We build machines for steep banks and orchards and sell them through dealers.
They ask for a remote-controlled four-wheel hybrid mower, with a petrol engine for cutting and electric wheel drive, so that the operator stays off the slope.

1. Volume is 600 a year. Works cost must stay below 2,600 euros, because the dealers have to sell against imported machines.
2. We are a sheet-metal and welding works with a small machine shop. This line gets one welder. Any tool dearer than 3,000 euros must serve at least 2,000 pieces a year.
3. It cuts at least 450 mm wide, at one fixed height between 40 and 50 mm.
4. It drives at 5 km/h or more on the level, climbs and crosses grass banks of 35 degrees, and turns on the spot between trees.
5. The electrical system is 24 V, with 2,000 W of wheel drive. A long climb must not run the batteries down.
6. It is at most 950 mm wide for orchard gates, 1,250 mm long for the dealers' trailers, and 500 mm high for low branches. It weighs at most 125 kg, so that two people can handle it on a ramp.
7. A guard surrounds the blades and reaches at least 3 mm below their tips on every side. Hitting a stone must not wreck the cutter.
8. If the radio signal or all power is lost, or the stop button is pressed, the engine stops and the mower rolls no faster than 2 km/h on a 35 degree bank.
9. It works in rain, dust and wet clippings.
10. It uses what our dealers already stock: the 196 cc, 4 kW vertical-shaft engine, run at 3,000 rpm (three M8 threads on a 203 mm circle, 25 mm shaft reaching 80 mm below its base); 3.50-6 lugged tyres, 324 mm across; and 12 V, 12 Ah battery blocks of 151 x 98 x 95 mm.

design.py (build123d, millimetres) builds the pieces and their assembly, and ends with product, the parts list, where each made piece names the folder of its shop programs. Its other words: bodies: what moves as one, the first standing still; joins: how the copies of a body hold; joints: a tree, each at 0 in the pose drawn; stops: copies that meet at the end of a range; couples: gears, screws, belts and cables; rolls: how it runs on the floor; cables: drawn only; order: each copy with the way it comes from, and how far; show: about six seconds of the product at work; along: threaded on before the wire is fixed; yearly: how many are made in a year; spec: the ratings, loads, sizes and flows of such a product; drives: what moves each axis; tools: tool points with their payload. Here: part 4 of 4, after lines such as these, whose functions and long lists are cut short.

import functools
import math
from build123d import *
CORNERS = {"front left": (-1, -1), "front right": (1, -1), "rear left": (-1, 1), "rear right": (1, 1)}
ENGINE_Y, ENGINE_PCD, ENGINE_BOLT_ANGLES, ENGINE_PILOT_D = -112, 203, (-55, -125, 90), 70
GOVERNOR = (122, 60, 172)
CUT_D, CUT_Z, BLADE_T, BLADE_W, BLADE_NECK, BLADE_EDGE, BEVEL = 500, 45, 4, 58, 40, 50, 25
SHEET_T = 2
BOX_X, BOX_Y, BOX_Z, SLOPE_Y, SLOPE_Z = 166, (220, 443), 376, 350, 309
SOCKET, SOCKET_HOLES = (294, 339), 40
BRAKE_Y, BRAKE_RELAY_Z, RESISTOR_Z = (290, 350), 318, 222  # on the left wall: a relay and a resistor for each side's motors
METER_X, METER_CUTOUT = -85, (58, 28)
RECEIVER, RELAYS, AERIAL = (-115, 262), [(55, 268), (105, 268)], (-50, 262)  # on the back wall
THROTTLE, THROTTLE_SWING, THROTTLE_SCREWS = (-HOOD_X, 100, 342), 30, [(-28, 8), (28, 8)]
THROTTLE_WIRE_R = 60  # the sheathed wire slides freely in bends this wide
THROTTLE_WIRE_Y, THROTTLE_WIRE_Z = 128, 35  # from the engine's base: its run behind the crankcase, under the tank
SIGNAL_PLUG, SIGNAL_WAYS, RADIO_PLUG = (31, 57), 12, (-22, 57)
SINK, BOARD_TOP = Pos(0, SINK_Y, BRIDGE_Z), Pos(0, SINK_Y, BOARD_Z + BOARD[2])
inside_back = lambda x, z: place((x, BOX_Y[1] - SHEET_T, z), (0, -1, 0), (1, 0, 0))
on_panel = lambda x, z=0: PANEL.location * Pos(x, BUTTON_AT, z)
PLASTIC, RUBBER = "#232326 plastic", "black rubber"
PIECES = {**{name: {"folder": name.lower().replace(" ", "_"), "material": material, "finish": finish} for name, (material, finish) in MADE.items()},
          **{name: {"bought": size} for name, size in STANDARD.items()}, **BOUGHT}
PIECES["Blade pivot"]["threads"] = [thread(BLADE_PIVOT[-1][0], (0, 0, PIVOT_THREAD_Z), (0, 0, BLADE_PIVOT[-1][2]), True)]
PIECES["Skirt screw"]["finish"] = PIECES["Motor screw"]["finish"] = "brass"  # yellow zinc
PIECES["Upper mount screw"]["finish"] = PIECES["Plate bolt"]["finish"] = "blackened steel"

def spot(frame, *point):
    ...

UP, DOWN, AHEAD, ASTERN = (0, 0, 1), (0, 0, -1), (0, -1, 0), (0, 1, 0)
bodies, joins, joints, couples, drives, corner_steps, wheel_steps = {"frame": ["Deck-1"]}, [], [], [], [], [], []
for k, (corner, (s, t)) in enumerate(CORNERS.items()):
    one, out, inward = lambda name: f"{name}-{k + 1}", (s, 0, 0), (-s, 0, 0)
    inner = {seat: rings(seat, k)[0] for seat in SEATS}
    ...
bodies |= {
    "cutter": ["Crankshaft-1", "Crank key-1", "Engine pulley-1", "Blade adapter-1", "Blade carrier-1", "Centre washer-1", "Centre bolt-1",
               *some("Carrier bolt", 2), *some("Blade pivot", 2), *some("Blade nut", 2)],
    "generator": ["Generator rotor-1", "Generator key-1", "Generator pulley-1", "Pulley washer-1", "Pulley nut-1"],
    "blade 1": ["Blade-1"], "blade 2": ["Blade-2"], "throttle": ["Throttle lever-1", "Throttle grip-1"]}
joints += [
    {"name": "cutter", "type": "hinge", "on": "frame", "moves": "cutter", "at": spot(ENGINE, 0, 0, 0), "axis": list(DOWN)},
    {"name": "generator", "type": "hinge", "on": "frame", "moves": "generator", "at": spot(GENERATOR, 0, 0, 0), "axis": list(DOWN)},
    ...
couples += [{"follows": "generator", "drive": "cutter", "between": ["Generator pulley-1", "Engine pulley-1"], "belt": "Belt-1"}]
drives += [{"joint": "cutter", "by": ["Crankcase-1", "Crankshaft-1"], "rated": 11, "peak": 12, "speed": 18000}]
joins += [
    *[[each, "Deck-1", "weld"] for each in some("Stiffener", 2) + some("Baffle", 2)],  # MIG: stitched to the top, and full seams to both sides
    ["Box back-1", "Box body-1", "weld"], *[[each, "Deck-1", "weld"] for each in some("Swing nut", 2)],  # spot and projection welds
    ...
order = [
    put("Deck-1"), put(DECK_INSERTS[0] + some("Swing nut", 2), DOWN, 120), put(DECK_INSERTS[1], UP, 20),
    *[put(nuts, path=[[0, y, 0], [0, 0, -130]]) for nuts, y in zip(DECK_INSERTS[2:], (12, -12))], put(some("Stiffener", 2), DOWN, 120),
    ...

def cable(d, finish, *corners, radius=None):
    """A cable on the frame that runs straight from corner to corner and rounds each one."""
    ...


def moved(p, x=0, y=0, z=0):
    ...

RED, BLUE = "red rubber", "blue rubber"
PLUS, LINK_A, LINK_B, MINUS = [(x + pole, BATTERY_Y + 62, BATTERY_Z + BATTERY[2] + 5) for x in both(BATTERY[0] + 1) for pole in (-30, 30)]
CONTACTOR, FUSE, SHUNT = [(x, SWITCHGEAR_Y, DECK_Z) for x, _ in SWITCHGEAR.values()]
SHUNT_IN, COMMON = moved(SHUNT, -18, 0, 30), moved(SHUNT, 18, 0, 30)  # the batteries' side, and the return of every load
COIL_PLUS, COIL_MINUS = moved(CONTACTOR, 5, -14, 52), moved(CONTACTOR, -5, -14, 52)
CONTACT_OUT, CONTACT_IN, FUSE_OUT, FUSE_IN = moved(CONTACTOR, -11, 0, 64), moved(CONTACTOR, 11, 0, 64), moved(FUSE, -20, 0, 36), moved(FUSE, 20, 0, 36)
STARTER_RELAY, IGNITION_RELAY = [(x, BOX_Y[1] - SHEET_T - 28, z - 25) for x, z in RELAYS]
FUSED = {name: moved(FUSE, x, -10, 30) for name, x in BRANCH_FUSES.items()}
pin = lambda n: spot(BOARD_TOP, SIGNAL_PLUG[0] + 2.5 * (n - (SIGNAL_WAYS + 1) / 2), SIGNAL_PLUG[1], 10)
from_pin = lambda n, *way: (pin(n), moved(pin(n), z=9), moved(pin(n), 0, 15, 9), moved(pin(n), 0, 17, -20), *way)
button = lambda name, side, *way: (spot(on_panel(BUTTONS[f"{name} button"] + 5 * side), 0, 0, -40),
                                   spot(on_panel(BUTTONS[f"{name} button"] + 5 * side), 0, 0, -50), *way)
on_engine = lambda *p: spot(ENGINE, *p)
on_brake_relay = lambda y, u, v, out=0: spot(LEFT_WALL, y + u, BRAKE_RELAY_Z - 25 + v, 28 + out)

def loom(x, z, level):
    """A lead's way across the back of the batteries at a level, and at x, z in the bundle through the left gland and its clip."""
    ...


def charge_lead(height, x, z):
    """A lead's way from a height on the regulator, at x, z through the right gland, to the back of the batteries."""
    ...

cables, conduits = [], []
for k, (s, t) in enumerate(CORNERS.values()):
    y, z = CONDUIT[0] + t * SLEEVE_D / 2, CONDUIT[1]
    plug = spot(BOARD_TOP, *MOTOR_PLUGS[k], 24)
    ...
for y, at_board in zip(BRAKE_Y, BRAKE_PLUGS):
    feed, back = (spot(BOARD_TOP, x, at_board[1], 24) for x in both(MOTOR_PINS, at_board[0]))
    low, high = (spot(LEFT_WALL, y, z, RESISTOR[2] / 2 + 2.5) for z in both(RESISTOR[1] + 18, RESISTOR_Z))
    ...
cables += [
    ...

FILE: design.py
    cable(7, RED, *charge_lead(8, -3.6, 0), moved(FUSE_OUT, 30, -20, 16), moved(FUSE_OUT, 0, -20, 16), FUSE_OUT),
    cable(7, RUBBER, *charge_lead(24, 3.6, 0), COMMON),

    cable(3, BLUE, *charge_lead(16, 0, 5.5), moved(SHUNT, 0, -4, 34), moved(SHUNT, z=12)),  # twin lead to both ends of the shunt
    cable(4, RED, FUSED["starter"], moved(FUSED["starter"], z=20), moved(STARTER_RELAY, -33, -6, -8), moved(STARTER_RELAY, -15, 8, -8)),
    cable(5, RED, STARTER_RELAY, moved(STARTER_RELAY, 0, -17), *loom(2.5, -1, 236), on_engine(-97, 60, 8), on_engine(-97, 60, 62)),
    cable(5, RUBBER, COMMON, moved(COMMON, -6, -19, 35), (60, 397, 218), *loom(-2.5, -1, 218), on_engine(-110, 60, 8), on_engine(-110, 60, 62)),
    cable(2.5, BLUE, IGNITION_RELAY, moved(IGNITION_RELAY, 0, -14), *loom(0, 3.4, 228), on_engine(-120, 90, 10), on_engine(-99, 15, 14), on_engine(-99, 15, 160)),
    cable(2.5, RUBBER, moved(IGNITION_RELAY, -10, 0, 10), moved(IGNITION_RELAY, -10, -12, 10), moved(COMMON, -12, -12, 25), COMMON),
    cable(2, RED, *button("Power", 1, moved(MINUS, 30, 20, 12), moved(FUSED["control"], 0, -4, 88), FUSED["control"])),
    cable(2, RED, *button("Power", -1, *button("Stop", 1)[::-1])),
    cable(2, RED, *button("Stop", 1, moved(pin(12), 6, 12, 9), moved(pin(12), z=9), pin(12))),
    cable(2, RED, *button("Stop", -1, moved(pin(4), 8, 10, 12), moved(pin(4), z=9), pin(4))),
    cable(2, RED, *button("Stop", -1, moved(LINK_A, 0, 8, 18), moved(COIL_PLUS, z=71), COIL_PLUS)),
    cable(2, RUBBER, *from_pin(1, moved(PLUS, 0, 14, 14), moved(COIL_MINUS, z=67), COIL_MINUS)),
    *[cable(2, colour, coil, moved(coil, z=25), on_brake_relay(y, 45, v, out), on_brake_relay(y, 8, v, out), on_brake_relay(y, 8, v))
      for y, out in zip(BRAKE_Y, (9, 6)) for coil, v, colour in ((COIL_PLUS, 6, RED), (COIL_MINUS, -6, RUBBER))],
    *[cable(2, BLUE, *button("Start", side, moved(pin(n), -6, 8, 9), moved(pin(n), z=9), pin(n))) for side, n in ((-1, 2), (1, 3))],
    *[cable(2, colour, *from_pin(n, moved(relay, x, -16, 10), moved(relay, x, 0, 10)))
      for relay, n, x, colour in ((STARTER_RELAY, 5, 9, BLUE), (IGNITION_RELAY, 6, 3, RED), (IGNITION_RELAY, 7, 9, BLUE))],
    cable(2, RED, *[moved(relay, 3, y, 10) for relay, y in ((IGNITION_RELAY, 0), (IGNITION_RELAY, -9), (STARTER_RELAY, -9), (STARTER_RELAY, 0))]),
    *[cable(2, colour, *from_pin(n, (128, 374, z), (128, 345, z), (BOX_X - SHEET_T - 25, 345, z))) for n, z, colour in ((8, 280, RED), (9, 276, RUBBER))],
    *[cable(2, colour, pin(n), moved(pin(n), z=32), spot(on_panel(METER_X + x), 0, 0, -40), spot(on_panel(METER_X + x), 0, 0, -14)) for n, x,
      colour in ((10, 8, RED), (11, -8, RUBBER))],
    cable(3, RUBBER, spot(BOARD_TOP, *RADIO_PLUG, 10), spot(BOARD_TOP, *RADIO_PLUG, 22), (RECEIVER[0] + 15, 400, 306),
          (RECEIVER[0] + 15, 406, RECEIVER[1] + 5), spot(inside_back(*RECEIVER), 15, 5, 15)),
    cable(2, RUBBER, spot(inside_back(*RECEIVER), 25, 0, 10), spot(inside_back(*AERIAL), -14, 0, 17), spot(inside_back(*AERIAL), 0, 0, 17),
          spot(inside_back(*AERIAL), 0, 0, 8)),
    *[cable(3, colour, (BOX_X - 16, SOCKET[0] + d, SOCKET[1]), (132 + d / 2, SOCKET[0] + d, SOCKET[1]), (132 + d / 2, 372, 300), (132 + d / 2, 396, 266), *end)
      for d, colour, end in ((-5, RUBBER, [moved(COMMON, 12, -14, 25), COMMON]), (5, RED, [moved(FUSED["charge"], 0, -6, 84), FUSED["charge"]]))],
    cable(5, RUBBER, moved(THROTTLE, -19, -41, -8), moved(THROTTLE, -42, -95, -20),  # throttle wire
          *[on_engine(x, THROTTLE_WIRE_Y, THROTTLE_WIRE_Z) for x in (-208, 160)],
          on_engine(GOVERNOR[0], THROTTLE_WIRE_Y, GOVERNOR[2]), on_engine(*moved(GOVERNOR, y=4)), radius=THROTTLE_WIRE_R),
    cable(6, RUBBER, on_engine(-42, -205, 171), on_engine(-68, -196, 171), on_engine(-76, -165, 172), on_engine(-66, -142, 174)),  # plug lead
    cable(8, RUBBER, on_engine(110, 102, 80), on_engine(110, -132, 72)),  # fuel hose
    *conduits]

product = {
    "name": "Remote-controlled four-wheel hybrid mower",
    "yearly": 600,
    "pieces": PIECES, "bodies": bodies, "joins": joins, "joints": joints, "couples": couples, "drives": drives,
    "stops": [{"joint": "throttle", "at": s * THROTTLE_SWING, "between": ["Throttle lever-1", "Throttle housing-1"]} for s in (-1, 1)],
    "rolls": {"along": list(AHEAD), "wheels": [[f"{corner} wheel", f"Tyre-{k + 1}"] for k, corner in enumerate(CORNERS)]},
    "tools": [{"on": "Blade carrier-1", "at": [0, ENGINE_Y, CUT_Z], "payload_kg": 0}],
    "cables": cables,
    "order": order,
    "show": [{"move": {"throttle": 25}, "seconds": 0.8}, {"move": {"cutter": 720}, "seconds": 1},
             {"move": {"roll": 900, "cutter": 3240}, "seconds": 2.4, "steady": True}, {"move": {"roll": 0, "cutter": 5400}, "seconds": 2, "steady": True},
             {"move": {"throttle": 0, "cutter": 5760}, "seconds": 0.8}],
    "spec": {"size": [800, 1100, 450], "grams": 110000, "volts": 24, "watts": 2000, "hot": {"Muffler-1": 300},
             "loads": [{"joint": f"{corner} wheel", "newton_metres": drives[k]["peak"]} for k, corner in enumerate(CORNERS)]}}
